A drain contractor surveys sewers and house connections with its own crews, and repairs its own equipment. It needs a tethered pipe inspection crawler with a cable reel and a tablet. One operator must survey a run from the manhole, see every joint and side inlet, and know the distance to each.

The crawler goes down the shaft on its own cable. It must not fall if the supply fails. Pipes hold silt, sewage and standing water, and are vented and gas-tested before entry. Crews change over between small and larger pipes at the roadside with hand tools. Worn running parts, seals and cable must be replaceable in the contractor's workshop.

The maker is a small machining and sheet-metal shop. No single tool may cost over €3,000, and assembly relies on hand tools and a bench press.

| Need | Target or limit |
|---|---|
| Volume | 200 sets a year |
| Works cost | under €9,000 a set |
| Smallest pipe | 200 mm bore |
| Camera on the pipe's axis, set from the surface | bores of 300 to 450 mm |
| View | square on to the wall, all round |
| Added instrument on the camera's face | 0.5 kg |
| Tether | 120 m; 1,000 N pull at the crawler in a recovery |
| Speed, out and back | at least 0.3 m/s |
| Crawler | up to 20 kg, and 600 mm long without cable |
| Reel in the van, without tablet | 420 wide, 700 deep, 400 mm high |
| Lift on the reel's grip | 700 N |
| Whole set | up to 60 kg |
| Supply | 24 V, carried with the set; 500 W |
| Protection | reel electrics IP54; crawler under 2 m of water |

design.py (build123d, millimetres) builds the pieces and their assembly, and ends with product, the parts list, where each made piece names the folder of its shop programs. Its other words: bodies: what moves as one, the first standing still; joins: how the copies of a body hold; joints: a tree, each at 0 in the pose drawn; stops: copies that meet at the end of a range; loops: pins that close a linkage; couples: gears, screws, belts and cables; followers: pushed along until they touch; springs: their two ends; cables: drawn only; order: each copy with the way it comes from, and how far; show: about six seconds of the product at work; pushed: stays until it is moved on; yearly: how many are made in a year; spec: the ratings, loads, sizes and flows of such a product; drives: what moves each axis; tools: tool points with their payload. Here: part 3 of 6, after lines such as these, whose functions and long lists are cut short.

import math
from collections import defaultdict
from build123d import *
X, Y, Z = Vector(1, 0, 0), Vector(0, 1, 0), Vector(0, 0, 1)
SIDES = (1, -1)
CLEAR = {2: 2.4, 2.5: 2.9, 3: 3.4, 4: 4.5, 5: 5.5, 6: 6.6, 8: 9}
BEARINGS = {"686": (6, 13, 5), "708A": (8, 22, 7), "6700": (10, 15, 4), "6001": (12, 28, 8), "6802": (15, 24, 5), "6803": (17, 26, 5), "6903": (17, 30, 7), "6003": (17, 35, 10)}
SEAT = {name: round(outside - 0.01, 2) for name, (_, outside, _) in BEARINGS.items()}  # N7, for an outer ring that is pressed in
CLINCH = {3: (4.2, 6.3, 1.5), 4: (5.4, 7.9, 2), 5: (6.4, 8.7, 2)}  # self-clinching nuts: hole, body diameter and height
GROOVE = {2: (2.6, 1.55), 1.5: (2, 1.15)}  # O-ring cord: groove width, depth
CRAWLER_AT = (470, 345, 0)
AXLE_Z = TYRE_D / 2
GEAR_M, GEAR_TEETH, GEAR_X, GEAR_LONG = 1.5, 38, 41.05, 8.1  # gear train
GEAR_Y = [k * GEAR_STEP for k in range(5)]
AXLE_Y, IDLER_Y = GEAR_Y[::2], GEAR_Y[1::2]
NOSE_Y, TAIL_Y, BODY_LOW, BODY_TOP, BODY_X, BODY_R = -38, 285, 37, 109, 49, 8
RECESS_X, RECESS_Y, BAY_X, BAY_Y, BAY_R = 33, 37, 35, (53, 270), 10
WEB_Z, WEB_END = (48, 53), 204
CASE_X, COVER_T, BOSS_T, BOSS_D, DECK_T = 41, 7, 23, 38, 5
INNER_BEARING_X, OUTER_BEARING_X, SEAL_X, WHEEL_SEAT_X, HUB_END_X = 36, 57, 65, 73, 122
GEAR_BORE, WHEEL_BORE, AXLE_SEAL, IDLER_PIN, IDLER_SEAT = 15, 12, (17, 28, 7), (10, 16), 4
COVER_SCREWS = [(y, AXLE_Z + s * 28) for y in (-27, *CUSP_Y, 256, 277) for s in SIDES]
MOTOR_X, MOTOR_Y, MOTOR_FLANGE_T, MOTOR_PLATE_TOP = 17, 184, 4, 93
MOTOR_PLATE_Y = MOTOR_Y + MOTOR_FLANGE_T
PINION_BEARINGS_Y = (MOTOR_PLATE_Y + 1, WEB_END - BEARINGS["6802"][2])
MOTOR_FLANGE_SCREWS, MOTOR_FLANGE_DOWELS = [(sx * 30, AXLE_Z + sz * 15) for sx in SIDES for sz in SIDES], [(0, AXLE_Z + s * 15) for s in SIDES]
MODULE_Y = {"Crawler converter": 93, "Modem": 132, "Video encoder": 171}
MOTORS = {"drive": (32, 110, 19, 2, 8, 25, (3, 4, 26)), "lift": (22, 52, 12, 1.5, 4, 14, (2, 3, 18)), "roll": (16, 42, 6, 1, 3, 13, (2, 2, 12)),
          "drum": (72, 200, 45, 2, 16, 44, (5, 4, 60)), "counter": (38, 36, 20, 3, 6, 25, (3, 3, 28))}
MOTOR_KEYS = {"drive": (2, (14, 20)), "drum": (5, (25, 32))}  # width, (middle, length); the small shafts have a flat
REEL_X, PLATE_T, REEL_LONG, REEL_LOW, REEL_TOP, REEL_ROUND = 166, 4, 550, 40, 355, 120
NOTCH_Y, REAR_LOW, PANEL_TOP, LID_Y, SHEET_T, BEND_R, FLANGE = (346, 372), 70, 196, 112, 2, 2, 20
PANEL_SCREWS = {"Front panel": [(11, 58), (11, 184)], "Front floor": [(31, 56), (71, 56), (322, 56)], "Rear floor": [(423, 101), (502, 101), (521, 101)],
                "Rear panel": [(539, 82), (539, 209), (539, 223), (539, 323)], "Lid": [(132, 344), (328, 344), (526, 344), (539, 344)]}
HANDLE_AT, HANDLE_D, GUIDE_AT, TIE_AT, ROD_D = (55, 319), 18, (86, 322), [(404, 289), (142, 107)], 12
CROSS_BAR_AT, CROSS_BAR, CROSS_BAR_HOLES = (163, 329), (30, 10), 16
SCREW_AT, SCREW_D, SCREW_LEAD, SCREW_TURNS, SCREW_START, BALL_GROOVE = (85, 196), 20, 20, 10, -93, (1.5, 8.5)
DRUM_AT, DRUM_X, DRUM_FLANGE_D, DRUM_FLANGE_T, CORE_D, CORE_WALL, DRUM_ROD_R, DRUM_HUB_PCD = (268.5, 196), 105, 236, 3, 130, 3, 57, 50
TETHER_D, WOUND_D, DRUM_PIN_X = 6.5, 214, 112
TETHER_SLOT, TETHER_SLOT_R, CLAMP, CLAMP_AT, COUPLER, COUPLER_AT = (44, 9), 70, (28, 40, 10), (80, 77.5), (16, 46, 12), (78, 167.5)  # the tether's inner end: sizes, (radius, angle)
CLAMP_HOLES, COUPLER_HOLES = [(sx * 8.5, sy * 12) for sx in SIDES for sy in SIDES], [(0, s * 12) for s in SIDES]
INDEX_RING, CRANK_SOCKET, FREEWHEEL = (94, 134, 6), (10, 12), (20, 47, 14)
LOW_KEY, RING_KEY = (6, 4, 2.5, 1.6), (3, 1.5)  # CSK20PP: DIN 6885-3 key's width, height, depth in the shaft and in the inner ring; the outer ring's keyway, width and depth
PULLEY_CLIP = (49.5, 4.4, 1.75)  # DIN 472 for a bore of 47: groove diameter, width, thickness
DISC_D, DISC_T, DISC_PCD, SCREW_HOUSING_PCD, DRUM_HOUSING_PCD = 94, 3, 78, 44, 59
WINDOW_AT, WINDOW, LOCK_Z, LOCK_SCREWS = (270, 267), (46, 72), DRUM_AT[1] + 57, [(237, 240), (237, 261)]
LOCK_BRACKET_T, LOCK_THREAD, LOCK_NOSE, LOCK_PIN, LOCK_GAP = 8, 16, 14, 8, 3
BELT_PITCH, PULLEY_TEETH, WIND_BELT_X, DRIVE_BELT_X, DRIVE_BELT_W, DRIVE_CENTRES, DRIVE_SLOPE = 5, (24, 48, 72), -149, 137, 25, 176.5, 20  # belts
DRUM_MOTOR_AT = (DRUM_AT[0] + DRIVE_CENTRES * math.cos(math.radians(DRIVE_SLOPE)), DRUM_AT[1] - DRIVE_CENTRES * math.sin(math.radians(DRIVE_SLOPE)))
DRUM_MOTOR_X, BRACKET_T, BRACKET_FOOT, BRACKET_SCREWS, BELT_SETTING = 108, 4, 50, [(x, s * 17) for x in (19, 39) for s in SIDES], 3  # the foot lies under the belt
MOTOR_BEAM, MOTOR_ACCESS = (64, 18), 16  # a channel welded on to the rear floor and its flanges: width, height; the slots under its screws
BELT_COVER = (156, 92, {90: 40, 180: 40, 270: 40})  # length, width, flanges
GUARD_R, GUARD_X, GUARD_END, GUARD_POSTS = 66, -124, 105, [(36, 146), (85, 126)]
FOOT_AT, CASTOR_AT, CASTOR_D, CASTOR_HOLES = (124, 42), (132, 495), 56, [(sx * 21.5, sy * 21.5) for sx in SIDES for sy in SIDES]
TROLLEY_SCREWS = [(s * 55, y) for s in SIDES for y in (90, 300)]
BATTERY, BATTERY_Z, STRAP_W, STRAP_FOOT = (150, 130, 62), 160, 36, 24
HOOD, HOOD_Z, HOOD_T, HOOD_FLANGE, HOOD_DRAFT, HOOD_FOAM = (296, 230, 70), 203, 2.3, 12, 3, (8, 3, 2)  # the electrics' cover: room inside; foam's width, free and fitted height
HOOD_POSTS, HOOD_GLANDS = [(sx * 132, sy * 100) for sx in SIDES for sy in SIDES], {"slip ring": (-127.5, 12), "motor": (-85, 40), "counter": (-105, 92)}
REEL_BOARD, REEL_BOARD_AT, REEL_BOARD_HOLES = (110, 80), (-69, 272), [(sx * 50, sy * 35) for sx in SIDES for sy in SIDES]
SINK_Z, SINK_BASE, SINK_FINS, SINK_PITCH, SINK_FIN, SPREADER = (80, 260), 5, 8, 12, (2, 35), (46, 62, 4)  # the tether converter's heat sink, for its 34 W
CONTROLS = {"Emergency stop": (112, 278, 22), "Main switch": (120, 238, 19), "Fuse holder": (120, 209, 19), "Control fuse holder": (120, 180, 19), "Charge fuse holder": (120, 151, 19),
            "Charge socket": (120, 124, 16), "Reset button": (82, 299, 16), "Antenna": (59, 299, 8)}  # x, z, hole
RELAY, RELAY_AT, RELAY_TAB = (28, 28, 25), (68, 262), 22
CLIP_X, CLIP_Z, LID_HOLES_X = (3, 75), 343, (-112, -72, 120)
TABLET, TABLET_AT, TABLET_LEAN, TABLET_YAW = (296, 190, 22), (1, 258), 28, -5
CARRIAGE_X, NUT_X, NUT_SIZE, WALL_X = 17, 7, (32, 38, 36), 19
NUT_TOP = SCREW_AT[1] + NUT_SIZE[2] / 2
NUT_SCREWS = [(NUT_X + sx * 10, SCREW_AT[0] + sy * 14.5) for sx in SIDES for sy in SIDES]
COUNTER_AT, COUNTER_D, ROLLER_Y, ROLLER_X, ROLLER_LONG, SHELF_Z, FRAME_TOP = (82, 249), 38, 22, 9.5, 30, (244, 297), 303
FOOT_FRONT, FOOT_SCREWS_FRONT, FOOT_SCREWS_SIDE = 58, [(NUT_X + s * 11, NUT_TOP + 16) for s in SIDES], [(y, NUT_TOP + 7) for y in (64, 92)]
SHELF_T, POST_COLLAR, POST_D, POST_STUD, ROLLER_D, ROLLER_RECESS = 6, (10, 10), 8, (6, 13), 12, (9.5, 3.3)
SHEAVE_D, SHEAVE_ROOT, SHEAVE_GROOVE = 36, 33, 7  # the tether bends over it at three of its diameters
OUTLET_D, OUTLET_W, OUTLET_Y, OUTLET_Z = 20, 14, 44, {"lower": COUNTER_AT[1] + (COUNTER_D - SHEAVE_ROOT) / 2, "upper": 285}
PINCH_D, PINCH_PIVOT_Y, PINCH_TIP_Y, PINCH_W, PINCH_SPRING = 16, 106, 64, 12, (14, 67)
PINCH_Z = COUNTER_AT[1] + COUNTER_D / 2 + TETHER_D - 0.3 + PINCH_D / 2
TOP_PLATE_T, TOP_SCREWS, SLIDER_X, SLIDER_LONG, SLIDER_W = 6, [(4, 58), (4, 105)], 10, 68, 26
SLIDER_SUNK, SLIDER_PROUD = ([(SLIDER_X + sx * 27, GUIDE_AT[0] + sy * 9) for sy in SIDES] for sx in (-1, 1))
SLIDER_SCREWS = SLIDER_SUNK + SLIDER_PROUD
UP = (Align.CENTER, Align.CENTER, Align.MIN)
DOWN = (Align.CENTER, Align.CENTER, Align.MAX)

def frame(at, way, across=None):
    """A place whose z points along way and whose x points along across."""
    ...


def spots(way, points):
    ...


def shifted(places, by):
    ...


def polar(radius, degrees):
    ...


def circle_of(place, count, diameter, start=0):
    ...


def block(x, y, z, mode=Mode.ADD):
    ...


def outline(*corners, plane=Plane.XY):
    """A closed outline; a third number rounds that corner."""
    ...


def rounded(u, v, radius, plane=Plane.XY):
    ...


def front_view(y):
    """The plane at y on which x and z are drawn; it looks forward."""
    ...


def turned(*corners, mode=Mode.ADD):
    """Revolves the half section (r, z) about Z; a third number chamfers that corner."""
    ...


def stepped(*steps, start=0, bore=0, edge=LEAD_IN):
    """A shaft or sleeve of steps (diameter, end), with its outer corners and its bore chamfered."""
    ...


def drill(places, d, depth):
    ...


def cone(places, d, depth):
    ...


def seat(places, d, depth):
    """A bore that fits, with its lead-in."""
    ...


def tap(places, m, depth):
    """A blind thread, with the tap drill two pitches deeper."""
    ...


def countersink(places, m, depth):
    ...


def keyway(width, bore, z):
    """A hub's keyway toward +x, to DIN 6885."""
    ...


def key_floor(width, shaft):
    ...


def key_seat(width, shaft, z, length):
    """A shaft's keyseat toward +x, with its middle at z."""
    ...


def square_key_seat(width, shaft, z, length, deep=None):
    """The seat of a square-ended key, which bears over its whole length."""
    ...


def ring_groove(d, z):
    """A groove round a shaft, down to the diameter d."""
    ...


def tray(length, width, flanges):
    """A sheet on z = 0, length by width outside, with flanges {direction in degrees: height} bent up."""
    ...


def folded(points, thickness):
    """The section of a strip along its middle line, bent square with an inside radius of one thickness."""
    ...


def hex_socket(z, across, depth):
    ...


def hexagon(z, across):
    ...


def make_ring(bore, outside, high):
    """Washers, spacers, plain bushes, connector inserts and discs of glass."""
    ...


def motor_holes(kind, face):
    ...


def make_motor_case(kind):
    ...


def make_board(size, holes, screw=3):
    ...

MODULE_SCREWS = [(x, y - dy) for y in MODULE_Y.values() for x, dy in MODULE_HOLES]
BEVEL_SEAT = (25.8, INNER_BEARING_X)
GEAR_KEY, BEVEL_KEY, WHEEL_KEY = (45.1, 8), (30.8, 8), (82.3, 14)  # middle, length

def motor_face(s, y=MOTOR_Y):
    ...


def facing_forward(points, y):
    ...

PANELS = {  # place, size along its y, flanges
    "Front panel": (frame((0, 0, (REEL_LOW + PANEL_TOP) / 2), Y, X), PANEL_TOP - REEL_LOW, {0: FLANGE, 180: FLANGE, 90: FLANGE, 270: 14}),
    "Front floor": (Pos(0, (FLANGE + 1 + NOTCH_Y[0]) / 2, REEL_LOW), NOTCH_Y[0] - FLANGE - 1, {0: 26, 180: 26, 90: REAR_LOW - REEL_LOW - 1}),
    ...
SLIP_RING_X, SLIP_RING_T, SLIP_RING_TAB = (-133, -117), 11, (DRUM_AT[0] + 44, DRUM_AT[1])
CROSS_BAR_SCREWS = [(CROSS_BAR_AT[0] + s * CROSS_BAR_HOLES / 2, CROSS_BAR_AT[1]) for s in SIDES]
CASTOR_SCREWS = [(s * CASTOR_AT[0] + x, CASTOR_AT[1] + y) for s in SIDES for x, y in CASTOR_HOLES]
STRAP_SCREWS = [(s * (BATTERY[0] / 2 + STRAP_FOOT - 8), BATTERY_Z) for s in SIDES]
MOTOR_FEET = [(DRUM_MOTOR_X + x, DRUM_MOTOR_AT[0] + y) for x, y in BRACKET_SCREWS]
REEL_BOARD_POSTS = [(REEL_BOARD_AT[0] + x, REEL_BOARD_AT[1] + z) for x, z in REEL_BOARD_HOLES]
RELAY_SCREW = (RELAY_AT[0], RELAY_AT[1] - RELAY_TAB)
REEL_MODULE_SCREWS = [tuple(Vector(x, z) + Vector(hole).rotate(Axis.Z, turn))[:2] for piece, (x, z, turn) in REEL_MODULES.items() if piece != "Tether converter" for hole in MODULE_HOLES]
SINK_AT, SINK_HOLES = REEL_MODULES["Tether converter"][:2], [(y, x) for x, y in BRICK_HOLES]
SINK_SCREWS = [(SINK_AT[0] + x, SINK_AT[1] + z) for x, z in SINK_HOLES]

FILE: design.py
HOOD_SCREWS = [(x, HOOD_Z + z) for x, z in HOOD_POSTS]


def across_reel(x, at, s=1):
    """A place on a cross axis of the reel; its x points up."""
    return frame((x, *at), X * s, Z)

def side_plate():
    """x and y are the reel's y and z."""
    extrude(outline((0, REEL_LOW, 5), (NOTCH_Y[0], REEL_LOW, 5), (NOTCH_Y[1], REAR_LOW, 5), (REEL_LONG, REAR_LOW, 5), (REEL_LONG, REEL_TOP, 5), (0, REEL_TOP, REEL_ROUND)), PLATE_T)
    plate_holes([spot for panel in PANEL_SCREWS.values() for spot in panel] + CROSS_BAR_SCREWS, CLEAR[4])
    plate_holes([GUIDE_AT, *TIE_AT], CLEAR[6])
    plate_holes([HANDLE_AT], CLEAR[8])
    plate_holes([DRUM_AT], 42.2)
    drill(circle_of(Pos(*DRUM_AT, PLATE_T), 4, DRUM_HOUSING_PCD, 45), CLEAR[5], PLATE_T)


def plate_holes(points, d):
    drill([Pos(*point, PLATE_T) for point in points], d, PLATE_T)


def make_left_plate():
    with BuildPart() as plate:
        side_plate()
        plate_holes([SCREW_AT], 33.2)
        drill(circle_of(Pos(*SCREW_AT, PLATE_T), 3, SCREW_HOUSING_PCD, 90), CLEAR[4], PLATE_T)
        plate_holes([*GUARD_POSTS, SLIP_RING_TAB], CLEAR[4])
    return plate.part


def make_right_plate():
    with BuildPart() as plate:
        side_plate()
        plate_holes([SCREW_AT], 56)
        drill(circle_of(Pos(*SCREW_AT, PLATE_T), 4, DISC_PCD, 45), 4, PLATE_T)
        plate_holes(LOCK_SCREWS, CLEAR[4])
        with BuildSketch():
            with Locations(WINDOW_AT):
                SlotOverall(WINDOW[1], WINDOW[0], rotation=90)
        extrude(amount=PLATE_T, mode=Mode.SUBTRACT)
    return plate.part


def make_bearing_disc():
    with BuildPart() as disc:
        Cylinder(DISC_D / 2, DISC_T, align=UP)
        top = Pos(0, 0, DISC_T)
        drill([top], 33.2, DISC_T)
        drill(circle_of(top, 3, SCREW_HOUSING_PCD) + circle_of(top, 4, DISC_PCD, 45), CLEAR[4], DISC_T)
    return disc.part


def panel_sides(name):
    return [across_reel(s * REEL_X, at, s) for s in SIDES for at in PANEL_SCREWS[name]]


def panel(name, *holes):
    """A folded panel with holes for clinch nuts in its side flanges; holes: (places on its outside in the reel's frame, diameter)."""
    place, width, flanges = PANELS[name]
    tray(2 * REEL_X, width, flanges)
    for where, d in ((panel_sides(name), CLINCH[4][0]), *holes):
        drill([place.inverse() * spot for spot in where], d, SHEET_T)


def under(points, z):
    return spots(-Z, [(*point, z) for point in points])


def behind(points):
    return spots(Y, [(x, REEL_LONG, z) for x, z in points])


def lid_front(xs):
    return spots(-Y, [(x, LID_Y, CLIP_Z) for x in xs])


def make_front_panel():
    with BuildPart() as sheet:
        panel("Front panel")
    return sheet.part


def make_front_floor():
    with BuildPart() as sheet:
        panel("Front floor", (under([(s * FOOT_AT[0], FOOT_AT[1]) for s in SIDES], REEL_LOW), CLEAR[6]), (under(TROLLEY_SCREWS, REEL_LOW), CLEAR[5]))
    return sheet.part


def setting_slots(place, width):
    """Slots at the screws of the motor's bracket, which slides to tension the belt."""
    with BuildSketch() as slots:
        with Locations(*[(place.inverse() * Pos(*spot, place.position.Z)).position for spot in MOTOR_FEET]):
            SlotOverall(width + 2 * BELT_SETTING, width, rotation=90)
    extrude(slots.sketch, SHEET_T, mode=Mode.SUBTRACT)


def make_rear_floor():
    with BuildPart() as sheet:
        panel("Rear floor", (under(CASTOR_SCREWS, REAR_LOW), CLEAR[6]))
        setting_slots(PANELS["Rear floor"][0], MOTOR_ACCESS)
    return sheet.part


BEAM_TOP = REAR_LOW + SHEET_T + MOTOR_BEAM[1]
BEAM_PLACE = frame((0, DRUM_MOTOR_AT[0], BEAM_TOP), -Z, X)


def make_motor_beam():
    """With the floor it makes a closed box, which takes the belt's pull and the motor's weight to the side plates."""
    (wide, high), end, relief = MOTOR_BEAM, REEL_X - SHEET_T - 0.2, BEND_R + 1
    with BuildPart() as beam:
        tray(2 * end, wide, {90: high, 270: high})
        for s in SIDES:
            extrude(outline((s * end, high - relief), (s * end, high), (s * (end - relief), high), plane=Plane.XZ), wide, both=True, mode=Mode.SUBTRACT)
        setting_slots(BEAM_PLACE, CLEAR[5])
    return beam.part


def make_rear_panel():
    with BuildPart() as sheet:
        panel("Rear panel", (behind(REEL_BOARD_POSTS + REEL_MODULE_SCREWS + SINK_SCREWS), CLEAR[3]), (behind(HOOD_SCREWS), CLEAR[4]), (behind([RELAY_SCREW]), CLEAR[5]),
              (behind(STRAP_SCREWS), CLINCH[5][0]), *[(behind([(x, z)]), d + 0.3) for x, z, d in CONTROLS.values()])
    return sheet.part


def make_heat_spreader():
    """Leads the converter's heat from the panel to the sink, and holds the sink clear of the screw heads."""
    wide, high, thick = SPREADER
    with BuildPart() as plate:
        extrude(rounded((-wide / 2, wide / 2), (-high / 2, high / 2), 3), thick)
        drill([Pos(*hole, thick) for hole in SINK_HOLES], CLEAR[3], thick)
    return plate.part


def sink_section():
    """A stock comb profile: the base lies on y = 0."""
    thick, high = SINK_FIN
    fins = [(k - (SINK_FINS - 1) / 2) * SINK_PITCH for k in range(SINK_FINS)]
    comb = [(x + side * thick / 2, SINK_BASE + up * high) for x in fins for side, up in ((-1, 0), (-1, 1), (1, 1), (1, 0))]
    return [(comb[0][0], 0), *comb[1:-1], (comb[-1][0], 0)]


def make_heat_sink():
    """z is up, from the converter's middle."""
    with BuildPart() as sink:
        extrude(outline(*sink_section(), plane=Plane.XY.offset(SINK_Z[0] - SINK_AT[1])), SINK_Z[1] - SINK_Z[0])
        drill(facing_forward(SINK_HOLES, 0), CLEAR[3], SINK_BASE)
    return sink.part


def make_lid():
    with BuildPart() as sheet:
        panel("Lid", (lid_front(CLIP_X), CLINCH[3][0]), (lid_front(LID_HOLES_X), 3))
    return sheet.part


def make_crank_clip():
    """z runs forward from the lid, x is up."""
    with BuildPart() as clip:
        extrude(outline((-8, 0), (8, 0), (8, 12, 1), (4.6, 12), (5.5, 9.5), (5.5, 3, 2.2), (-5.5, 3, 2.2), (-5.5, 9.5), (-4.6, 12), (-8, 12, 1), plane=Plane.XZ), 6.5, both=True)
        countersink([Pos(0, 0, 3)], 3, 3)
    return clip.part


def cross_rod(d, length, m):
    Cylinder(d / 2, length)
    tap([frame((0, 0, s * length / 2), Z * s) for s in SIDES], m, 2.5 * m)


def make_handle_bar():
    with BuildPart() as bar:
        cross_rod(HANDLE_D, 2 * REEL_X, 8)
    return bar.part


def make_cross_rod():
    with BuildPart() as rod:
        cross_rod(ROD_D, 2 * REEL_X, 6)
    return rod.part


def make_cross_bar():
    with BuildPart() as bar:
        Box(2 * REEL_X, *CROSS_BAR)
        tap([frame((s * REEL_X, k * CROSS_BAR_HOLES / 2, 0), X * s) for s in SIDES for k in SIDES], 4, 9)
    return bar.part


def make_foot():
    with BuildPart() as foot:
        turned((3.3, REEL_LOW), (23.5, REEL_LOW, 1), (20, 0, 2), (8, 0), (8, REEL_LOW - 12), (3.3, REEL_LOW - 12))
    return foot.part


def make_castor_fork():
    """From the wheel's middle."""
    top = REAR_LOW - CASTOR_D / 2
    with BuildPart() as fork:
        extrude(rounded((-30, 30), (-30, 30), 5, Plane.XY.offset(top - 2)), 2)
        for s in SIDES:
            extrude(outline((-11, -9, 8), (11, -9, 8), (26, top - 1), (-26, top - 1), plane=Plane.YZ.offset(s * 11.2)), 2, dir=X * s)
        with Locations(frame((0, 0, 0), X)):
            Cylinder(3, 32)
        drill([Pos(*hole, top) for hole in CASTOR_HOLES], CLEAR[6], 2)
    return fork.part


def make_castor_wheel():
    r = CASTOR_D / 2
    with BuildPart() as wheel:
        turned((3.04, -11), (7, -11), (8, -6), (r - 9, -6), (r - 7, -9), (r, -9, 2), (r, 9, 2), (r - 7, 9), (r - 9, 6), (8, 6), (7, 11), (3.04, 11))
    return wheel.part


def make_trolley_handle():
    """A telescopic handle, pushed in; it hangs from z = 0."""
    (x, front), (_, back) = TROLLEY_SCREWS[:2]
    with BuildPart() as handle:
        extrude(rounded((-x - 22, x + 22), (14, 44), 12, Plane.XY.offset(-1)), -22)
        fillet(handle.edges().group_by(Axis.Z)[0] + handle.edges().group_by(Axis.Z)[-1], 6)
        extrude(rounded((-17, 17), (-17, -7), 4, front_view(15)), 3, mode=Mode.SUBTRACT)
        for s in SIDES:
            extrude(rounded((s * x - 11, s * x + 11), (-18, -3), 5, front_view(back + 20)), back - 20)
        for y in (front, back):
            extrude(rounded((-x - 16, x + 16), (y - 14, y + 14), 5), -21)
        drill([Pos(*spot) for spot in TROLLEY_SCREWS], 5, 10)
    return handle.part


def make_battery():
    with BuildPart() as pack:
        Box(*BATTERY, align=UP)
        fillet(pack.edges(), 4)
    return pack.part


STRAP_X, STRAP_TOP = (BATTERY[0] + SHEET_T) / 2 + 0.3, BATTERY[2] + SHEET_T / 2
STRAP_LINE = [(-BATTERY[0] / 2 - STRAP_FOOT, SHEET_T / 2), (-STRAP_X, SHEET_T / 2), (-STRAP_X, STRAP_TOP), (STRAP_X, STRAP_TOP), (STRAP_X, SHEET_T / 2), (BATTERY[0] / 2 + STRAP_FOOT, SHEET_T / 2)]


BATTERY_TRAY = (BATTERY[0] + 2 * STRAP_FOOT, BATTERY[1] + 2 * SHEET_T + 0.6, {90: FLANGE, 270: FLANGE})


def make_battery_tray():
    with BuildPart() as sheet:
        tray(*BATTERY_TRAY)
        drill([Pos(x, 0, SHEET_T) for x, _ in STRAP_SCREWS], CLEAR[5], SHEET_T)
    return sheet.part


def make_battery_strap():
    with BuildPart() as strap:
        extrude(Plane.XZ * folded(STRAP_LINE, SHEET_T), STRAP_W / 2, both=True)
        drill([Pos(x, 0, SHEET_T) for x, _ in STRAP_SCREWS], CLEAR[5], SHEET_T)
    return strap.part


MOTOR_HIGH, BRACKET_W = DRUM_MOTOR_AT[1] - BEAM_TOP, 60
BRACKET_LINE = [(BRACKET_FOOT, BRACKET_T / 2), (BRACKET_T / 2, BRACKET_T / 2), (BRACKET_T / 2, MOTOR_HIGH + BRACKET_W / 2)]


def make_motor_bracket():
    with BuildPart() as bracket:
        extrude(Plane.XZ * folded(BRACKET_LINE, BRACKET_T), BRACKET_W / 2, both=True)
        face = frame((BRACKET_T, 0, MOTOR_HIGH), X, Z)
        drill([face], MOTORS["drum"][2] + 0.2, BRACKET_T)
        drill(motor_holes("drum", face), CLEAR[5], BRACKET_T)
        drill([Pos(*spot, BRACKET_T) for spot in BRACKET_SCREWS], CLEAR[5], BRACKET_T)
    return bracket.part


def hood_rim(inset, z):
    return rounded(*[(-size / 2 - HOOD_FLANGE + inset, size / 2 + HOOD_FLANGE - inset) for size in HOOD[:2]], 30 - inset, Plane.XY.offset(z))


def hood_form(skin):
    """The shape over which the cover is drawn, on its base, with a skin on it."""
    seat_z, spread = HOOD_FOAM[2] + skin, skin * math.tan(math.radians(45 - HOOD_DRAFT / 2))
    with BuildPart() as form:
        extrude(hood_rim(0, seat_z), -10 - skin)
        extrude(rounded(*[(-size / 2 - spread, size / 2 + spread) for size in HOOD[:2]], 18 + spread, Plane.XY.offset(seat_z)), HOOD[2] - HOOD_FOAM[2], taper=HOOD_DRAFT)
        fillet(form.edges().group_by(Axis.Z)[-1], 5 + skin)
        fillet(form.faces().filter_by(Axis.Z).sort_by(Axis.Z)[1].inner_wires()[0].edges(), 4 - skin)
    return form.part


def make_electrics_cover():
    """Shuts battery, board, modules and terminals off from the wet drum; z runs forward from the rear panel, y is up."""
    outside, inside = hood_form(HOOD_T), hood_form(0)
    with BuildPart() as cover:
        add(outside)
        add(inside, mode=Mode.SUBTRACT)
        drill([Pos(*spot, HOOD[2] + HOOD_T) for spot in HOOD_POSTS], CLEAR[4], HOOD_T)
        drill([Pos(*spot, HOOD[2] + HOOD_T) for spot in HOOD_GLANDS.values()], 12.2, HOOD_T)
    return cover.part


def make_cover_gasket():
    wide, free, _ = HOOD_FOAM
    with BuildPart() as gasket:
        extrude(hood_rim(0, 0), free)
        extrude(hood_rim(wide, 0), free, mode=Mode.SUBTRACT)
    return gasket.part


def make_reel_board():
    return make_board(REEL_BOARD, REEL_BOARD_HOLES)


def make_relay():
    with BuildPart() as relay:
        Box(*RELAY, align=UP)
        extrude(rounded((-8, 8), (-RELAY_TAB - 6, 0), 4), 2)
        drill([Pos(0, -RELAY_TAB, 2)], 5.3, 2)
    return relay.part


CORD_OFF = 5
CORD_LOOP_Y, CORD_LOOP_Z = GUIDE_AT[0] + SLIDER_W / 2 + CORD_OFF, CROSS_BAR_AT[1] - CROSS_BAR[1] / 2 - CORD_OFF
CORD_BEND_R = (CROSS_BAR_AT[0] - CORD_LOOP_Y) / 2


def make_cord_clip():
    with BuildPart() as clip:
        extrude(rounded((-8, 8), (-8, 8), 2), 2)
        with Locations(frame((0, 0, CORD_OFF), Y)):
            Cylinder(3.6, 6)
            Cylinder(2.1, 6, mode=Mode.SUBTRACT)
    return clip.part


def make_panel_unit(hole, head, high, deep):
    """A switch, holder or socket with a threaded neck; the panel's face lies on z = 0."""
    with BuildPart() as unit:
        stepped((hole - 1.5, -10), (hole, 0), (hole + 6, 3), (hole - 1, high * 0.55), (head, high), start=-deep, edge=0.6)
    return unit.part


# ---------------------------------------------------------------- reel: drum and belts
DRUM_END, HOUSING_T = REEL_X + 2, 8
WIND_KEY, DRIVE_KEY, SCREW_KEY = (WIND_BELT_X + 4, 16), (DRIVE_BELT_X, FREEWHEEL[2]), (WIND_BELT_X + 4, 16)
FREEWHEEL_GROOVES = [sorted(DRIVE_BELT_X + s * (FREEWHEEL[2] / 2 + past) for past in (0, 1.3)) for s in (-1, 1)]  # DIN 471


def bearing_housing(bearing, flange, spigot, m, count, circle, start):
    """z runs outward from the plate's inner face."""
    outside, wide = SEAT[bearing], BEARINGS[bearing][2]
    floor = wide - HOUSING_T + (2 if bearing == "6001" else 0)
    turned((outside / 2, -HOUSING_T, 0.4), (flange / 2, -HOUSING_T, 0.5), (flange / 2, 0), (spigot / 2, 0), (spigot / 2, PLATE_T + 0.5, 0.5), (outside / 2 - 2.5, PLATE_T + 0.5, 0.5), (outside / 2 - 2.5, floor), (outside / 2, floor))
    drill(circle_of(Pos(), count, circle, start), m, HOUSING_T)


def make_drum_bearing_housing():
    with BuildPart() as housing:
        bearing_housing("6003", 71, 42, 5, 4, DRUM_HOUSING_PCD, 45)
        drill(circle_of(Pos(), 2, DRUM_HOUSING_PCD, 90), 4, HOUSING_T)  # for the drive belt's cover
    return housing.part


def make_screw_bearing_housing():
    with BuildPart() as housing:
        bearing_housing("6001", 52, 33, 4, 3, SCREW_HOUSING_PCD, 0)
    return housing.part


def make_drum_shaft():
    """The left journal is pressed in; the right one slides, so that the right plate goes on and comes off by hand."""
    shoulder, (across, deep) = REEL_X - HOUSING_T - 0.1, CRANK_SOCKET
    with BuildPart() as shaft:
        stepped((17.01, -shoulder), (20, shoulder), (16.98, DRUM_END), start=-DRUM_END)
        key_seat(6, 20, *WIND_KEY)
        square_key_seat(LOW_KEY[0], FREEWHEEL[0], *DRIVE_KEY, deep=LOW_KEY[2])
        for groove in FREEWHEEL_GROOVES:
            ring_groove(19, groove)
        drill([frame((0, 10, s * DRUM_PIN_X), Y) for s in SIDES], 5, 20)
        # winding in by hand: the socket takes a crank or a 10 mm hexagon key, ISO 2936
        hex_socket(DRUM_END, across + 0.1, deep)
        drill([Pos(0, 0, DRUM_END)], across + 0.3, deep + 3)
    return shaft.part


def make_drum_hub():
    """z is the distance from the drum's middle."""
    with BuildPart() as hub:
        stepped((62, DRUM_X), (32, DRUM_PIN_X + 4.5), start=DRUM_X - 8, bore=20)
        drill(circle_of(Pos(0, 0, DRUM_X), 4, DRUM_HUB_PCD, 45), 5, 8)
        drill([frame((0, 16, DRUM_PIN_X), Y)], 5, 32)
    return hub.part


def on_flange(at, holes=((0, 0),)):
    """Places on a flange's inner face, round a radius and an angle."""
    return [Rot(0, 0, at[1]) * Pos(at[0] + x, y) for x, y in holes]


def from_inside(holes):
    return [hole * Rot(180, 0, 0) for hole in holes]


def make_drum_flange():
    top = Pos(0, 0, DRUM_FLANGE_T)
    with BuildPart() as flange:
        Cylinder(DRUM_FLANGE_D / 2, DRUM_FLANGE_T, align=UP)
        drill([top], 32.2, DRUM_FLANGE_T)
        drill(circle_of(top, 4, DRUM_HUB_PCD, 45) + circle_of(top, 4, 2 * DRUM_ROD_R, 45), CLEAR[5], DRUM_FLANGE_T)
        drill(circle_of(top, 8, DRUM_FLANGE_D - 44, 10), 24, DRUM_FLANGE_T)
        # the tether's inner end slants out through the slot, to its clamp and coupler
        with BuildSketch():
            with Locations((TETHER_SLOT_R, 0)):
                SlotOverall(*TETHER_SLOT, rotation=90)
        extrude(amount=DRUM_FLANGE_T, mode=Mode.SUBTRACT)
        countersink(from_inside(on_flange(CLAMP_AT, CLAMP_HOLES) + on_flange(COUPLER_AT, COUPLER_HOLES)), 4, DRUM_FLANGE_T)
    return flange.part


CLAMP_BITE = 0.8


def make_tether_clamp():
    """Squeezes the tether against the flange, behind the three dead turns at which the counter stops the drum."""
    wide, long, high = CLAMP
    with BuildPart() as clamp:
        extrude(rounded((-wide / 2, wide / 2), (-long / 2, long / 2), 4), high)
        block((-TETHER_D / 2, TETHER_D / 2), (-long, long), (0, TETHER_D - CLAMP_BITE), Mode.SUBTRACT)
        drill([Pos(*spot, high) for spot in CLAMP_HOLES], 4, high)
    return clamp.part


def make_tether_coupler():
    wide, long, high = COUPLER
    with BuildPart() as coupler:
        extrude(rounded((-wide / 2, wide / 2), (0, high), 3, Plane.XZ), long / 2, both=True)
        drill(under(COUPLER_HOLES, 0), 4, 6.5)
    return coupler.part


def make_index_ring():
    """Takes the lock pin; the tie screws lie flush in it."""
    bore, outside, thick = INDEX_RING
    with BuildPart() as ring:
        Cylinder(outside / 2, thick, align=UP)
        top = Pos(0, 0, thick)
        drill([top], bore, thick)
        drill(circle_of(top, 4, 2 * (LOCK_Z - DRUM_AT[1])), LOCK_PIN + 1, thick)
        countersink(circle_of(top, 4, 2 * DRUM_ROD_R, 45), 5, thick)
    return ring.part


CORE_SUNK = 0.2
CORE_SCREWS = [frame(way * (CORE_D / 2 - CORE_SUNK), way) for way in (X, Y, -X, -Y)]  # they tie the core to the rods


def make_drum_core():
    with BuildPart() as core:
        Cylinder(CORE_D / 2, 2 * DRUM_X)
        Cylinder(CORE_D / 2 - CORE_WALL, 2 * DRUM_X, mode=Mode.SUBTRACT)
        mouths, head = shifted(CORE_SCREWS, CORE_SUNK), 2.24 * 4 + 2 * CORE_SUNK
        drill(mouths, CLEAR[4], 2 * CORE_WALL)
        cone(mouths, head, (head - CLEAR[4]) / 2)
    return core.part


def make_drum_rod():
    with BuildPart() as rod:
        cross_rod(10, 2 * DRUM_X, 5)
        drill([frame((5, 0, 0), X)], 4, 10)
    return rod.part


def make_wound_tether():
    turns = round(2 * DRUM_X / (SCREW_LEAD * PULLEY_TEETH[0] / PULLEY_TEETH[2])) - 1
    half, r = DRUM_X - 0.2, WOUND_D / 2
    ends = [-half + 2 * half * k / turns for k in range(turns + 1)]
    with BuildPart() as coil:
        with BuildSketch(Plane.XZ):
            with BuildLine():
                Polyline((r - 2.6, -half), (CORE_D / 2, -half), (CORE_D / 2, half), (r - 2.6, half))
                for a, b in zip(ends, ends[1:]):
                    ThreePointArc((r - 2.6, a), (r, (a + b) / 2), (r - 2.6, b))
            make_face()
        revolve(axis=Axis.Z)
    return coil.part


def make_drum_slip_ring_stator():
    with BuildPart() as stator:
        stepped((52, SLIP_RING_T), edge=0.6)
        extrude(rounded((-6, 6), (-50, 0), 5), 8)
        drill([Pos(0, 0, SLIP_RING_T)], 30.1, SLIP_RING_T)
        drill([Pos(0, DRUM_AT[0] - SLIP_RING_TAB[0], 8)], 4, 8)
    return stator.part


def belt_path(teeth, centres):
    """The pitch line of an HTD 5M belt, clockwise from the top of the first pulley: its length and its point (along, out)."""
    r1, r2 = (n * BELT_PITCH / math.tau for n in teeth)
    lean = math.asin((r1 - r2) / centres)
    run, wrap = centres * math.cos(lean), r2 * (math.pi - 2 * lean)

    def point(s, out):
        if s < run:
            return (r1 + out) * math.sin(lean) + s * math.cos(lean), (r1 + out) * math.cos(lean) - s * math.sin(lean)
        if s < run + wrap:
            return tuple(Vector(centres, 0) + Vector(polar(r2 + out, math.degrees(math.pi / 2 - lean - (s - run) / r2))))[:2]
        if s < 2 * run + wrap:
            x, y = point(2 * run + wrap - s - 1e-9, out)
            return x, -y
        return polar(r1 + out, math.degrees(lean - math.pi / 2 - (s - 2 * run - wrap) / r1))

    return 2 * run + wrap + r1 * (math.pi + 2 * lean), run, wrap, point


def make_belt(teeth, centres, wide):
    length, run, wrap, point = belt_path(teeth, centres)
    count = round(length / BELT_PITCH)
    tooth = [(-1.3, -0.5), (-0.9, -2.1), (0.9, -2.1), (1.3, -0.5)]
    with BuildPart() as belt:
        with BuildSketch():
            with BuildLine():
                a, b, c, d = (point(s, 1.17) for s in (0, run, run + wrap, 2 * run + wrap))
                Line(a, b)
                ThreePointArc(b, point(run + wrap / 2, 1.17), c)
                Line(c, d)
                ThreePointArc(d, point(length - 10, 1.17), a)
            make_face()
            add(Face(Wire.make_polygon([point((k + 0.5) * length / count + u, out) for k in range(count) for u, out in tooth])), mode=Mode.SUBTRACT)
        extrude(amount=wide / 2, both=True)
    return belt.part


def groove_phase(belt, teeth, centres, which, pulley):
    """How far a pulley's first groove stands from its keyway, so that the belt's teeth lie in the grooves."""
    length, run, wrap, point = belt_path(teeth, centres)
    pitch = length / round(length / BELT_PITCH)
    middle = run + wrap / 2 if which else (2 * run + wrap + length) / 2
    spot = (pulley.inverse() * belt * Pos(*point((middle // pitch + 0.5) * pitch, 0))).position
    return math.degrees(math.atan2(spot.Y, spot.X))


PULLEY_HUB = 8


def make_pulley(teeth, belt, bore, key, phase):
    """HTD 5M, from the end of its hub. The largest has no flanges, so that it slides into its belt; one without a key has no hub, and takes the clutch, keyed, between two circlips."""
    r, end = teeth * BELT_PITCH / math.tau - 0.57, PULLEY_HUB + belt + 5
    groove = [(-1.7, 0), (-1.45, 1.5), (-0.8, 2.15), (0.8, 2.15), (1.45, 1.5), (1.7, 0)]
    with BuildPart() as pulley:
        extrude(Face(Wire.make_polygon([(*polar(r - deep, phase + 360 * k / teeth + math.degrees(u / r)), PULLEY_HUB) for k in range(teeth) for u, deep in groove])), belt + 5, dir=Z)
        if teeth < max(PULLEY_TEETH):
            with Locations((0, 0, PULLEY_HUB), (0, 0, end - 1.5)):
                Cylinder(r + 2.6, 1.5, align=UP)
        if key:
            Cylinder(bore / 2 + 6, PULLEY_HUB, align=UP)
            keyway(key, bore, (0, end))
            drill([frame((0, bore, PULLEY_HUB / 2), Y)], 4, bore)
        else:
            (wide, deep), slot = RING_KEY, PULLEY_CLIP[2] + 0.1
            block((0, FREEWHEEL[1] / 2 - deep + wide + 0.1), (-wide / 2, wide / 2), (0, end), Mode.SUBTRACT)
            with Locations(*[(0, 0, (PULLEY_HUB + end + s * (FREEWHEEL[2] + slot)) / 2) for s in SIDES]):
                Cylinder(PULLEY_CLIP[0] / 2, slot, mode=Mode.SUBTRACT)
        drill([Pos(0, 0, end)], bore, end)
    return pulley.part


def make_freewheel():
    """A sprag clutch with a keyway in each ring."""
    bore, outside, long = FREEWHEEL
    with BuildPart() as clutch:
        stepped((outside, long), bore=bore)
        block((0, bore / 2 + LOW_KEY[3]), (-LOW_KEY[0] / 2, LOW_KEY[0] / 2), (0, long), Mode.SUBTRACT)
        block((outside / 2 - RING_KEY[1], outside), (-RING_KEY[0] / 2, RING_KEY[0] / 2), (0, long), Mode.SUBTRACT)
    return clutch.part


def make_lock_bracket():
    """x and y are the reel's y and z. It bears on the plate on both sides of its screws."""
    thick = LOCK_BRACKET_T
    with BuildPart() as bracket:
        extrude(rounded((LOCK_SCREWS[0][0] - 32, WINDOW_AT[0] + 30), (LOCK_SCREWS[0][1] - 7, LOCK_SCREWS[1][1] + 8), 4), thick)
        drill([Pos(*spot, thick) for spot in LOCK_SCREWS], 4, thick)
        drill([Pos(DRUM_AT[0], LOCK_Z, thick)], LOCK_THREAD, thick)
    return bracket.part


LOCK_REACH = REEL_X - DRUM_X - DRUM_FLANGE_T - INDEX_RING[2] - LOCK_GAP


def make_plunger_body():
    with BuildPart() as body:
        stepped((LOCK_NOSE, -LOCK_BRACKET_T), (LOCK_THREAD, 0), start=-LOCK_REACH)
        hexagon((0, 5), 17)
        drill([Pos(0, 0, 5)], LOCK_PIN + 0.06, LOCK_REACH + 5)
    return body.part


def make_plunger_pin():
    with BuildPart() as pin:
        stepped((LOCK_PIN, 17), start=-LOCK_REACH)
        with Locations(frame((-8, 0, 21.5), Y)):
            Torus(11, 0.9)
    return pin.part


def make_belt_guard_side():
    """x and y run aft and up from the reversing screw."""
    back, low = GUARD_END - SCREW_AT[0], GUARD_POSTS[1][1] - SCREW_AT[1] - 8
    with BuildPart() as side:
        extrude(outline((-GUARD_R, low + 14, 4), (-20, low, 4), (back, low, 4), (back, -13, 2), (-13, -13, 12.9), (-13, 13, 12.9), (back, 13, 2), (back, GUARD_R), (-GUARD_R, GUARD_R, GUARD_R)), 3)
        drill([Pos(y - SCREW_AT[0], z - SCREW_AT[1], 3) for y, z in GUARD_POSTS], CLEAR[4], 3)
    return side.part


DRIVE_WAY = Vector(0, *DRUM_MOTOR_AT) - Vector(0, *DRUM_AT)
BELT_COVER_AXIS = across_reel(REEL_X - HOUSING_T - SHEET_T, DRUM_AT, -1)
BELT_COVER_PLACE = frame((REEL_X - HOUSING_T, *DRUM_AT), -X, DRIVE_WAY) * Pos((BELT_COVER[0] - BELT_COVER[1]) / 2, 0)
BELT_COVER_SCREWS = circle_of(BELT_COVER_AXIS, 2, DRUM_HOUSING_PCD, 90)


def make_drive_belt_cover():
    """Keeps a finger in the side window out of the belt."""
    with BuildPart() as cover:
        tray(*BELT_COVER)
        drill([BELT_COVER_PLACE.inverse() * BELT_COVER_AXIS], 30, SHEET_T)
        drill([BELT_COVER_PLACE.inverse() * spot for spot in BELT_COVER_SCREWS], CLEAR[4], SHEET_T)
    return cover.part


BAND_W = REEL_X + GUARD_X - 0.5


def make_belt_guard_band():
    r, back = GUARD_R, GUARD_END - SCREW_AT[0]
    with BuildPart() as band:
        with BuildSketch():
            with BuildLine():
                for radius in (r, r - SHEET_T):
                    CenterArc((0, 0), radius, 90, 90)
                Polyline((0, r), (back, r), (back, r - SHEET_T), (0, r - SHEET_T))
                Line((-r, 0), (SHEET_T - r, 0))
            make_face()
        extrude(amount=BAND_W)
    return band.part


# ---------------------------------------------------------------- reel: level wind
PAWL_Z = CARRIAGE_X + NUT_X
SCREW_PHASE = -360 * (PAWL_Z - SCREW_START) / SCREW_LEAD  # the right-hand groove lies on top, under the pawl
TURNAROUND, GROOVE_FLANK = SCREW_LEAD / math.tau, 1


def groove_point(degrees):
    """The middle of the groove's round root: ten turns out, half a turn round, ten turns back and half a turn round."""
    straight, stroke = 360 * SCREW_TURNS, SCREW_LEAD * SCREW_TURNS
    back, gone = divmod(degrees % (2 * straight + 360), straight + 180)
    z = SCREW_LEAD * gone / 360 if gone <= straight else stroke + TURNAROUND * math.sin(math.radians(gone - straight))
    return Vector(*polar(BALL_GROOVE[1], SCREW_PHASE + degrees), SCREW_START + (stroke - z if back else z))


def groove_run(start, end, radius):
    """The groove between two angles: a round root, and flanks that lean by GROOVE_FLANK."""
    count, high = round((end - start) / 10), SCREW_D / 2 + 0.4 - BALL_GROOVE[1]
    rim = radius + high * math.tan(math.radians(GROOVE_FLANK))
    with BuildLine() as section:
        ThreePointArc((0, radius), (-radius, 0), (0, -radius))
        Polyline((0, -radius), (high, -rim), (high, rim), (0, radius))
    stations = []
    for k in range(count + 1):
        angle = start + (end - start) * k / count
        here = groove_point(angle)
        stations.append(Plane(here, (here.X, here.Y, 0), groove_point(angle + 0.01) - groove_point(angle - 0.01)) * section.wire())
    return Solid.make_loft(stations)


def reversing_screw_blank():
    left, right = -REEL_X + HOUSING_T - 1.9, REEL_X + PLATE_T - HOUSING_T + 1.9
    with BuildPart() as screw:
        stepped((12.01, left), (14.98, WIND_BELT_X + 15), (SCREW_D, right - 4), (15, right), (11.98, right + 8), start=left - 8)
        drill([Pos(0, 0, right + 8)], 5, 6)
        key_seat(5, 15, *SCREW_KEY)
    return screw.part


def make_reversing_screw():
    ball = BALL_GROOVE[0]
    with BuildPart() as screw:
        add(reversing_screw_blank())
        for k in range(2 * SCREW_TURNS + 1):
            start = 360 * k - 45
            add(groove_run(start, start + 365, ball + 0.01 * (k % 2 - 1) + 0.02 * (k > SCREW_TURNS)), mode=Mode.SUBTRACT, clean=False)
    return screw.part


PAWL_BLADE, PAWL_TIP, PAWL_FOOT, PAWL_D, PAWL_HEAD = (2.7, 13), 0.8, SCREW_D / 2 + 0.3, 15, 18
PAWL_ROOT = BALL_GROOVE[1] - 0.2
PAWL_LOW = math.sqrt(PAWL_ROOT**2 - (PAWL_BLADE[1] / 2) ** 2) + 0.6
PAWL_TURN = math.degrees(math.atan(SCREW_LEAD / (math.tau * 9.3)))


def make_pawl():
    """z runs out from the screw's axis; the blade lies along y, long enough to bridge a crossing and tapered to pass the turns."""
    top = NUT_SIZE[2] / 2 - 0.1
    with BuildPart() as pawl:
        stepped((PAWL_D - 0.05, top - 2), (PAWL_HEAD, top), start=PAWL_FOOT, edge=0.3)
        with BuildSketch(Plane.XY.offset(PAWL_FOOT)):
            with BuildLine():
                wide, long, tip = PAWL_BLADE[0] / 2, PAWL_BLADE[1] / 2, PAWL_TIP / 2
                for s in SIDES:
                    ThreePointArc((s * tip, -long), (s * wide, 0), (s * tip, long))
                    Line((-tip, s * long), (tip, s * long))
            make_face()
        extrude(amount=PAWL_FOOT - PAWL_LOW, dir=-Z)
        with Locations(frame((0, 0, 0), X)):
            Cylinder(PAWL_ROOT, 20, mode=Mode.SUBTRACT)
    return pawl.part


def make_nut_block():
    top = NUT_SIZE[2] / 2
    with BuildPart() as nut:
        Box(*NUT_SIZE)
        seat([frame((s * NUT_SIZE[0] / 2, 0, 0), X * s) for s in SIDES], SCREW_D + 0.2, NUT_SIZE[0])
        drill([Pos(0, 0, top)], PAWL_D, top)
        drill([Pos(0, 0, top)], PAWL_HEAD + 0.5, 2.1)
        drill([Pos(x - NUT_X, y - SCREW_AT[0], top) for x, y in NUT_SCREWS], CLEAR[4], 2 * top)
    return nut.part


def counter_face(x):
    return frame((x, *COUNTER_AT), -X, Z)

STOP_PIN = (PINCH_TIP_Y, PINCH_Z - PINCH_W / 2 - 2)


COUNTER_OUTLET = Rot(0, 0, 145) * frame((COUNTER_D / 2 + 6, 0, -28), X)


def make_counter_case():
    with BuildPart() as case:
        add(make_motor_case("counter"))
        with Locations(COUNTER_OUTLET):
            Cylinder(4, 8, align=DOWN)
    return case.part


# Tapped holes for a tether wiper, each closed by its screw
FOOT_SCREWS = spots(-Y, [(x, FOOT_FRONT, z) for x, z in FOOT_SCREWS_FRONT]) + spots(X, [(WALL_X + 4, y, z) for y, z in FOOT_SCREWS_SIDE])


def make_carriage_frame():
    low, outer, front, back, step, brow = SHELF_Z[0] - SHELF_T, WALL_X + 4, ROLLER_Y - 7, PINCH_PIVOT_Y + 10, FOOT_FRONT, OUTLET_Y - 8
    with BuildPart() as carriage:
        extrude(outline((front, low), (step, low, 4.2), (step, NUT_TOP), (back - 8, NUT_TOP), (back, low), (back, FRAME_TOP), (brow, FRAME_TOP), (brow, SHELF_Z[0], 4.2), (front, SHELF_Z[0]), plane=Plane.YZ.offset(-15)), outer + 15)
        # open to the left between the two shelves, and round the measuring wheel
        with BuildSketch(Plane.YZ.offset(WALL_X)):
            add(outline((0, SHELF_Z[0]), (200, SHELF_Z[0]), (200, SHELF_Z[1]), (0, SHELF_Z[1])))
            with Locations(COUNTER_AT):
                Circle(COUNTER_D / 2 + 1.5)
        extrude(amount=-50, mode=Mode.SUBTRACT)
        block((-20, NUT_X - NUT_SIZE[0] / 2), (step - 6, 200), (0, SHELF_Z[0] + 1), Mode.SUBTRACT)
        drill([frame((-15, OUTLET_Y, OUTLET_Z["lower"]), -X)], SHEAVE_D + 1.6, 15 + OUTLET_W / 2 + 1)
        drill([counter_face(WALL_X)], MOTORS["counter"][2], 4)
        drill(motor_holes("counter", counter_face(WALL_X)), CLEAR[3], 4)
        drill([frame((outer, PINCH_PIVOT_Y, PINCH_Z), X)], 5.2, 4)
        drill([frame((outer, OUTLET_Y, z), X) for z in OUTLET_Z.values()], 6.2, 4)
        drill([frame((outer, *STOP_PIN), X)], 4, 4)
        tap(under(NUT_SCREWS, NUT_TOP), 4, 10.2)
        tap(FOOT_SCREWS, 3, 7)
        drill(under([(s * ROLLER_X, ROLLER_Y) for s in SIDES], low), POST_STUD[0] + 0.1, SHELF_T)
        shelf = FRAME_TOP - SHELF_Z[1]
        drill([Pos(*spot, FRAME_TOP) for spot in TOP_SCREWS], 4, shelf)
        drill([Pos(*PINCH_SPRING, FRAME_TOP)], 8.5, shelf)
    return carriage.part


def make_top_plate():
    top = TOP_PLATE_T
    with BuildPart() as plate:
        extrude(rounded((SLIDER_X - SLIDER_LONG / 2, SLIDER_X + SLIDER_LONG / 2), (TOP_SCREWS[0][1] - 7, TOP_SCREWS[1][1] + 7), 3), top)
        countersink([Pos(*spot, top) for spot in TOP_SCREWS], 4, top)
        countersink(under(SLIDER_SUNK, 0), 4, top)
        drill(under(SLIDER_PROUD, 0), CLEAR[4], top)
    return plate.part


def make_slider():
    """From the middle of its bore."""
    low, half, side = FRAME_TOP + TOP_PLATE_T - GUIDE_AT[1], SLIDER_LONG / 2, SLIDER_W / 2
    with BuildPart() as slider:
        extrude(outline((-side, low), (side, low), (side, 7), (8, 12), (-8, 12), (-side, 7), plane=Plane.YZ), half, both=True)
        seat([frame((s * half, 0, 0), X * s) for s in SIDES], ROD_D + 2, SLIDER_LONG)
        tap(under([(x - SLIDER_X, y - GUIDE_AT[0]) for x, y in SLIDER_SCREWS], low), 4, 7.2)
    return slider.part


POST_TOP = POST_COLLAR[1] + ROLLER_LONG - ROLLER_RECESS[1] + 0.3


def make_guide_post():
    """A nut draws its collar on to the shelf, so that the collar takes the bending; a pin in the cross hole holds it meanwhile."""
    (m, stud), (collar, high) = POST_STUD, POST_COLLAR
    with BuildPart() as post:
        stepped((m, 0), (collar, high), (POST_D - 0.1, POST_TOP), start=-stud, edge=0.3)
        tap([Pos(0, 0, POST_TOP)], 4, 8.5)
        drill([frame((0, collar / 2, high / 2), Y)], 3, collar)
    return post.part


def make_guide_roller():
    with BuildPart() as roller:
        stepped((ROLLER_D, ROLLER_LONG), bore=POST_D, edge=0.3)
        drill([Pos(0, 0, ROLLER_LONG)], *ROLLER_RECESS)
    return roller.part


def outlet_wheel(d, edge):
    """A roller with a bearing seat in each end."""
    seats, land, half = BEARINGS["686"][1] / 2 - 0.02, OUTLET_W / 2 - BEARINGS["686"][2], OUTLET_W / 2
    turned((seats, -half, 0.3), (d / 2, -half, edge), (d / 2, half, edge), (seats, half, 0.3), (seats, land), (5.5, land), (5.5, -land), (seats, -land))


def make_outlet_roller():
    with BuildPart() as roller:
        outlet_wheel(OUTLET_D, 0.5)
    return roller.part


def make_outlet_sheave():
    """Carries the tether down to 45 degrees below level. The reel stands back from the manhole, and the tether turns down over the guide pulley on the manhole's rim."""
    with BuildPart() as sheave:
        outlet_wheel(SHEAVE_D, 3)
        Torus((SHEAVE_ROOT + SHEAVE_GROOVE) / 2, SHEAVE_GROOVE / 2, mode=Mode.SUBTRACT)
    return sheave.part


COUNTER_END, COUNTER_SCREW = 14, 10


def make_measuring_wheel():
    """z runs from the tether toward the encoder."""
    with BuildPart() as wheel:
        stepped((COUNTER_D, 6), (16, COUNTER_END), start=-6, bore=6)
        drill([frame((8, 0, COUNTER_SCREW), X)], 3, 8)
    return wheel.part


PINCH_T, PINCH_ROLLER_LONG = 9.8, 15


def make_pinch_arm():
    """x runs aft from the pivot, y is up."""
    long = PINCH_PIVOT_Y - PINCH_TIP_Y
    with BuildPart() as arm:
        extrude(rounded((-long - 3, PINCH_W / 2), (-PINCH_W / 2, PINCH_W / 2), 3), PINCH_T)
        drill([Pos(0, 0, PINCH_T)], 6.1, PINCH_T)
        drill([Pos(COUNTER_AT[0] - PINCH_PIVOT_Y, 0, PINCH_T)], 5, PINCH_T)
        drill([frame((PINCH_SPRING[1] - PINCH_PIVOT_Y, PINCH_W / 2, PINCH_T / 2), Y)], 7.5, 2)
    return arm.part


def make_pinch_roller():
    with BuildPart() as roller:
        stepped((PINCH_D, 12), (10, PINCH_ROLLER_LONG), bore=6.1, edge=0.3)
    return roller.part


SPRING_LONG, SPRING_FREE, SPRING_D, SPRING_WIRE = FRAME_TOP - PINCH_Z - PINCH_W / 2 + 2, 22, 7, 0.7


def make_pinch_spring():
    return make_ring(SPRING_D - 2 * SPRING_WIRE, SPRING_D, SPRING_LONG)


# ---------------------------------------------------------------- tablet
TABLET_EDGE, TABLET_RIM = 5, 15
TABLET_FACE = Pos(0, 0, TABLET_EDGE) * Rot(90 - TABLET_LEAN, 0, 0) * Pos(0, -TABLET_EDGE, -TABLET_EDGE)


def screen_outline(gap, z):
    wide, high, _ = TABLET
    return rounded((TABLET_RIM - wide / 2 + gap, wide / 2 - TABLET_RIM - gap), (TABLET_RIM + gap, high - TABLET_RIM - 8 - gap), 5, Plane.XY.offset(z))


def make_tablet_case():
    """The rubber bumper with its kickstand out; it stands on z = 0."""
    wide, high, thick = TABLET
    with BuildPart() as bumper:
        extrude(rounded((-wide / 2, wide / 2), (0, high), 20), thick)
        for x in (-58, 58):
            for y in (0, high):
                extrude(rounded((x - 32, x + 32), (y - 3, y + 3), 2.5), thick, mode=Mode.SUBTRACT)
        for s in SIDES:
            extrude(rounded((s * wide / 2 - 3, s * wide / 2 + 3), (48, high - 48), 2.5), thick, mode=Mode.SUBTRACT)
        with BuildPart(mode=Mode.INTERSECT):
            extrude(rounded((-wide / 2, wide / 2), (0, high), 20), thick)
            fillet([edge for edge in edges() if abs(edge.center().Z - thick / 2) > 1], TABLET_EDGE)
        extrude(screen_outline(0, thick - 11), 11, mode=Mode.SUBTRACT)
        extrude(rounded((-28, wide / 2 - 20), (high - 17, high - 9), 3.5, Plane.XY.offset(thick - 5)), 5, mode=Mode.SUBTRACT)
        drill([Pos(x, high - 14, thick) for x in (-84, -56)], 5, 3)
    with BuildPart() as case:
        add(TABLET_FACE * bumper.part)
        top = (TABLET_FACE * Pos(0, high * 0.6, 2)).position
        extrude(outline((top.Y, top.Z), (top.Y + 60, 0), (top.Y + 66, 0), (top.Y + 3, top.Z + 5), plane=Plane.YZ), 45, both=True)
    return case.part


def make_tablet():
    with BuildPart() as tablet:
        extrude(screen_outline(-0.03, TABLET[2] - 11), 8.5)
    return tablet.part


# ---------------------------------------------------------------- where each copy goes, in the order of assembly
places, bodies, joins, order = defaultdict(list), defaultdict(list, reel=[]), [], []
HAND = {1: "left", -1: "right"}  # as the crawler faces


def numbers(vector):
    return [round(v, 4) + 0.0 for v in Vector(vector)]


class Group:
    """A sub-assembly: its copies, and the steps that put them together."""

    def __init__(self, name, body, origin=(0, 0, 0)):
        self.name, self.body, self.origin, self.steps = name, body, Pos(*origin), []

    def copy(self, piece, place, body=None, **joined):
        places[piece].append(self.origin * place)
        name = f"{piece}-{len(places[piece])}"
        bodies[body or self.body].append(name)
        joins.extend([name, other, kind] for kind, other in joined.items())
        return name

    def step(self, names, way, travel=60):
        """way: where they come from, a list of moves from their place outward, or how they are formed in place."""
        if isinstance(way, str):
            self.steps.append({"put": names, "in_place": way})
        elif isinstance(way, list):
            self.steps.append({"put": names, "path": [numbers(move) for move in way]})
        else:
            self.steps.append({"put": names, "from": numbers(way), "travel": travel} if self.steps else {"put": names})

    def put(self, piece, place=Location(), way=None, travel=60, body=None, **joined):
        name = self.copy(piece, place, body, **joined)
        self.step([name], Plane(place).z_dir if way is None else way, travel)
        return name

    def several(self, piece, where, travel=60, body=None, **joined):
        """Copies that go in along their own axes, those of one direction in one step."""
        ways = defaultdict(list)
        for place in where:
            ways[tuple(numbers(Plane(place).z_dir))].append(self.copy(piece, place, body, **joined))
        for way, names in ways.items():
            self.step(names, Vector(way), travel)

    def unit(self, fixed, moving, place, turns_with, way=None, travel=60, body=None, offset=Location(), **joined):
        """A bought unit's two parts."""
        names = [self.copy(fixed, place, body, **joined), self.copy(moving, place * offset, turns_with)]
        self.step(names, Plane(place).z_dir if way is None else way, travel)
        return names

    def bearing(self, size, place, turns_with, way=None, travel=60, body=None, **joined):
        return self.unit(f"Bearing {size} outer ring", f"Bearing {size} inner ring", place, turns_with, way, travel, body, **joined)

    def fit(self, group, way=Z, travel=100):
        order.append({"group": group.name, "steps": group.steps})
        self.step(["@" + group.name], way, travel)


def key_at(shaft, width, diameter, seat_at):
    return shaft * frame((key_floor(width, diameter), 0, seat_at[0]), X, Z)


def motor_key(kind, shaft):
    return key_at(shaft, MOTOR_KEYS[kind][0], MOTORS[kind][4], MOTOR_KEYS[kind][1])


def in_groove(place, cord):
    return place * Pos(0, 0, GROOVE[cord][1] / 2)


def gear_body(s, k):
    return f"{HAND[s]} " + ("front wheel", "front idler", "middle wheel", "rear idler", "rear wheel")[k]


def on_axle(s, k, x=0):
    return frame((s * x, GEAR_Y[k], AXLE_Z), X * s, Y)


# Glue on a screw is threadlocker. Every screw of the crawler gets it; it is listed only on those that turn or seal
# ---- the gear cases
crawler = Group("crawler", "crawler", CRAWLER_AT)
hull = crawler.put("Body")
gears, axles, bevels = {}, {}, {}
for s in SIDES:
    for k in (0, 2, 4):
        crawler.bearing("6802", on_axle(s, k, INNER_BEARING_X), gear_body(s, k), press=hull)
        shaft = Group(gear_body(s, k) + " axle", gear_body(s, k), CRAWLER_AT)
        axles[s, k] = shaft.put("Rear axle" if k == 4 else "Front axle", on_axle(s, k))
        shaft.put("Square key 5x8", key_at(on_axle(s, k), 5, GEAR_BORE, GEAR_KEY), travel=20)
        gears[s, k] = shaft.put("Spur gear", on_axle(s, k, GEAR_X), X * -s)
        crawler.fit(shaft, X * s)
    for k in (1, 3):
        crawler.put("Idler pin", on_axle(s, k, BAY_X + 1), press=hull)
        idler = Group(gear_body(s, k), gear_body(s, k), CRAWLER_AT)
        gears[s, k] = idler.put("Spur gear", on_axle(s, k, GEAR_X) * Rot(0, 0, 180 / GEAR_TEETH))
        idler.put("Idler bush", on_axle(s, k, GEAR_X + 0.05), press=gears[s, k])
        crawler.fit(idler, X * s)
    cover, face = Group(HAND[s] + " cover", "crawler", CRAWLER_AT), frame((s * BODY_X, 0, (1 - s) * AXLE_Z), X * s, Y)
    plate = cover.put("Side cover", face)
    for k in (0, 2, 4):
        cover.bearing("6903", on_axle(s, k, OUTER_BEARING_X), gear_body(s, k), X * -s, press=plate)
        cover.put("Axle seal", on_axle(s, k, SEAL_X), press=plate)
    cover.put("Cover O-ring", in_groove(face, 2), X * -s)
    crawler.fit(cover, X * s)
    crawler.several("Countersunk screw M4x14", spots(X * s, [(s * (BODY_X + COVER_T), *spot) for spot in COVER_SCREWS]))
    crawler.put("Square key 5x8", key_at(on_axle(s, 4), 5, GEAR_BORE, BEVEL_KEY), [Y * 6, X * -s * 10, Z * 80], body=gear_body(s, 4))
    bevels[s] = crawler.put("Bevel wheel", on_axle(s, 4, MOTOR_X), [X * -s * 15, Z * 80], body=gear_body(s, 4))
    crawler.put("Circlip 15", on_axle(s, 4, BEVEL_SEAT[0] - 1.05), [X * -s * 6, Z * 80], body=gear_body(s, 4))

# ---- motors and electronics in the bay
for piece, y in MODULE_Y.items():
    crawler.put(piece, frame((0, y, WEB_Z[0]), Z, X) * Rot(180, 0, 0), -Z)
crawler.several("Countersunk screw M3x10", spots(Z, [(*spot, WEB_Z[1]) for spot in MODULE_SCREWS]), 80)
motors, pinion_unit, drive_motors, pinions = Group("drive motors", "crawler", CRAWLER_AT), Group("pinions", "crawler", CRAWLER_AT), {}, {}
motors.put("Motor flange")
pinion_plate = pinion_unit.put("Motor plate")
for s in SIDES:
    rotor, apex = HAND[s] + " motor", frame((s * MOTOR_X, AXLE_Y[2], AXLE_Z), -Y, X * -s)
    drive_motors[s] = motors.unit("Drive motor", "Drive motor shaft", motor_face(s), rotor, -Y, offset=Rot(0, 0, 90))
    motors.several("Countersunk screw M3x10", motor_holes("drive", motor_face(s, MOTOR_PLATE_Y)))
    motors.put("Key 2x20", motor_key("drive", motor_face(s) * Rot(0, 0, 90)), [X * -s * 4, Y * 40], body=rotor)
    # The bearings are pressed on to the pinion by their inner rings; the plate is warmed to 100 C, and shrinks on to the outer ones
    cartridge = Group(HAND[s] + " pinion", "crawler", CRAWLER_AT)
    pinions[s] = cartridge.put("Bevel pinion", apex, body=rotor)
    rings = [cartridge.bearing("6802", motor_face(s, PINION_BEARINGS_Y[1]), rotor, -Y, press=pinion_plate)[1]]
    cartridge.put("Pinion spacer", motor_face(s, PINION_BEARINGS_Y[0] + BEARINGS["6802"][2]), -Y)
    rings.append(cartridge.bearing("6802", motor_face(s, PINION_BEARINGS_Y[0]), rotor, -Y, press=pinion_plate)[1])
    joins += [[ring, pinions[s], "press"] for ring in rings]
    pinion_unit.fit(cartridge, Y)
pinion_unit.several("Dowel 4x8", facing_forward(MOTOR_FLANGE_DOWELS, MOTOR_PLATE_Y + 4), press=pinion_plate)
pinion_unit.fit(motors, -Y)
pinion_unit.several("Cap screw M3x10", facing_forward(MOTOR_FLANGE_SCREWS, MOTOR_Y), 130)
crawler.fit(pinion_unit, [Y * -16, Z * 90])
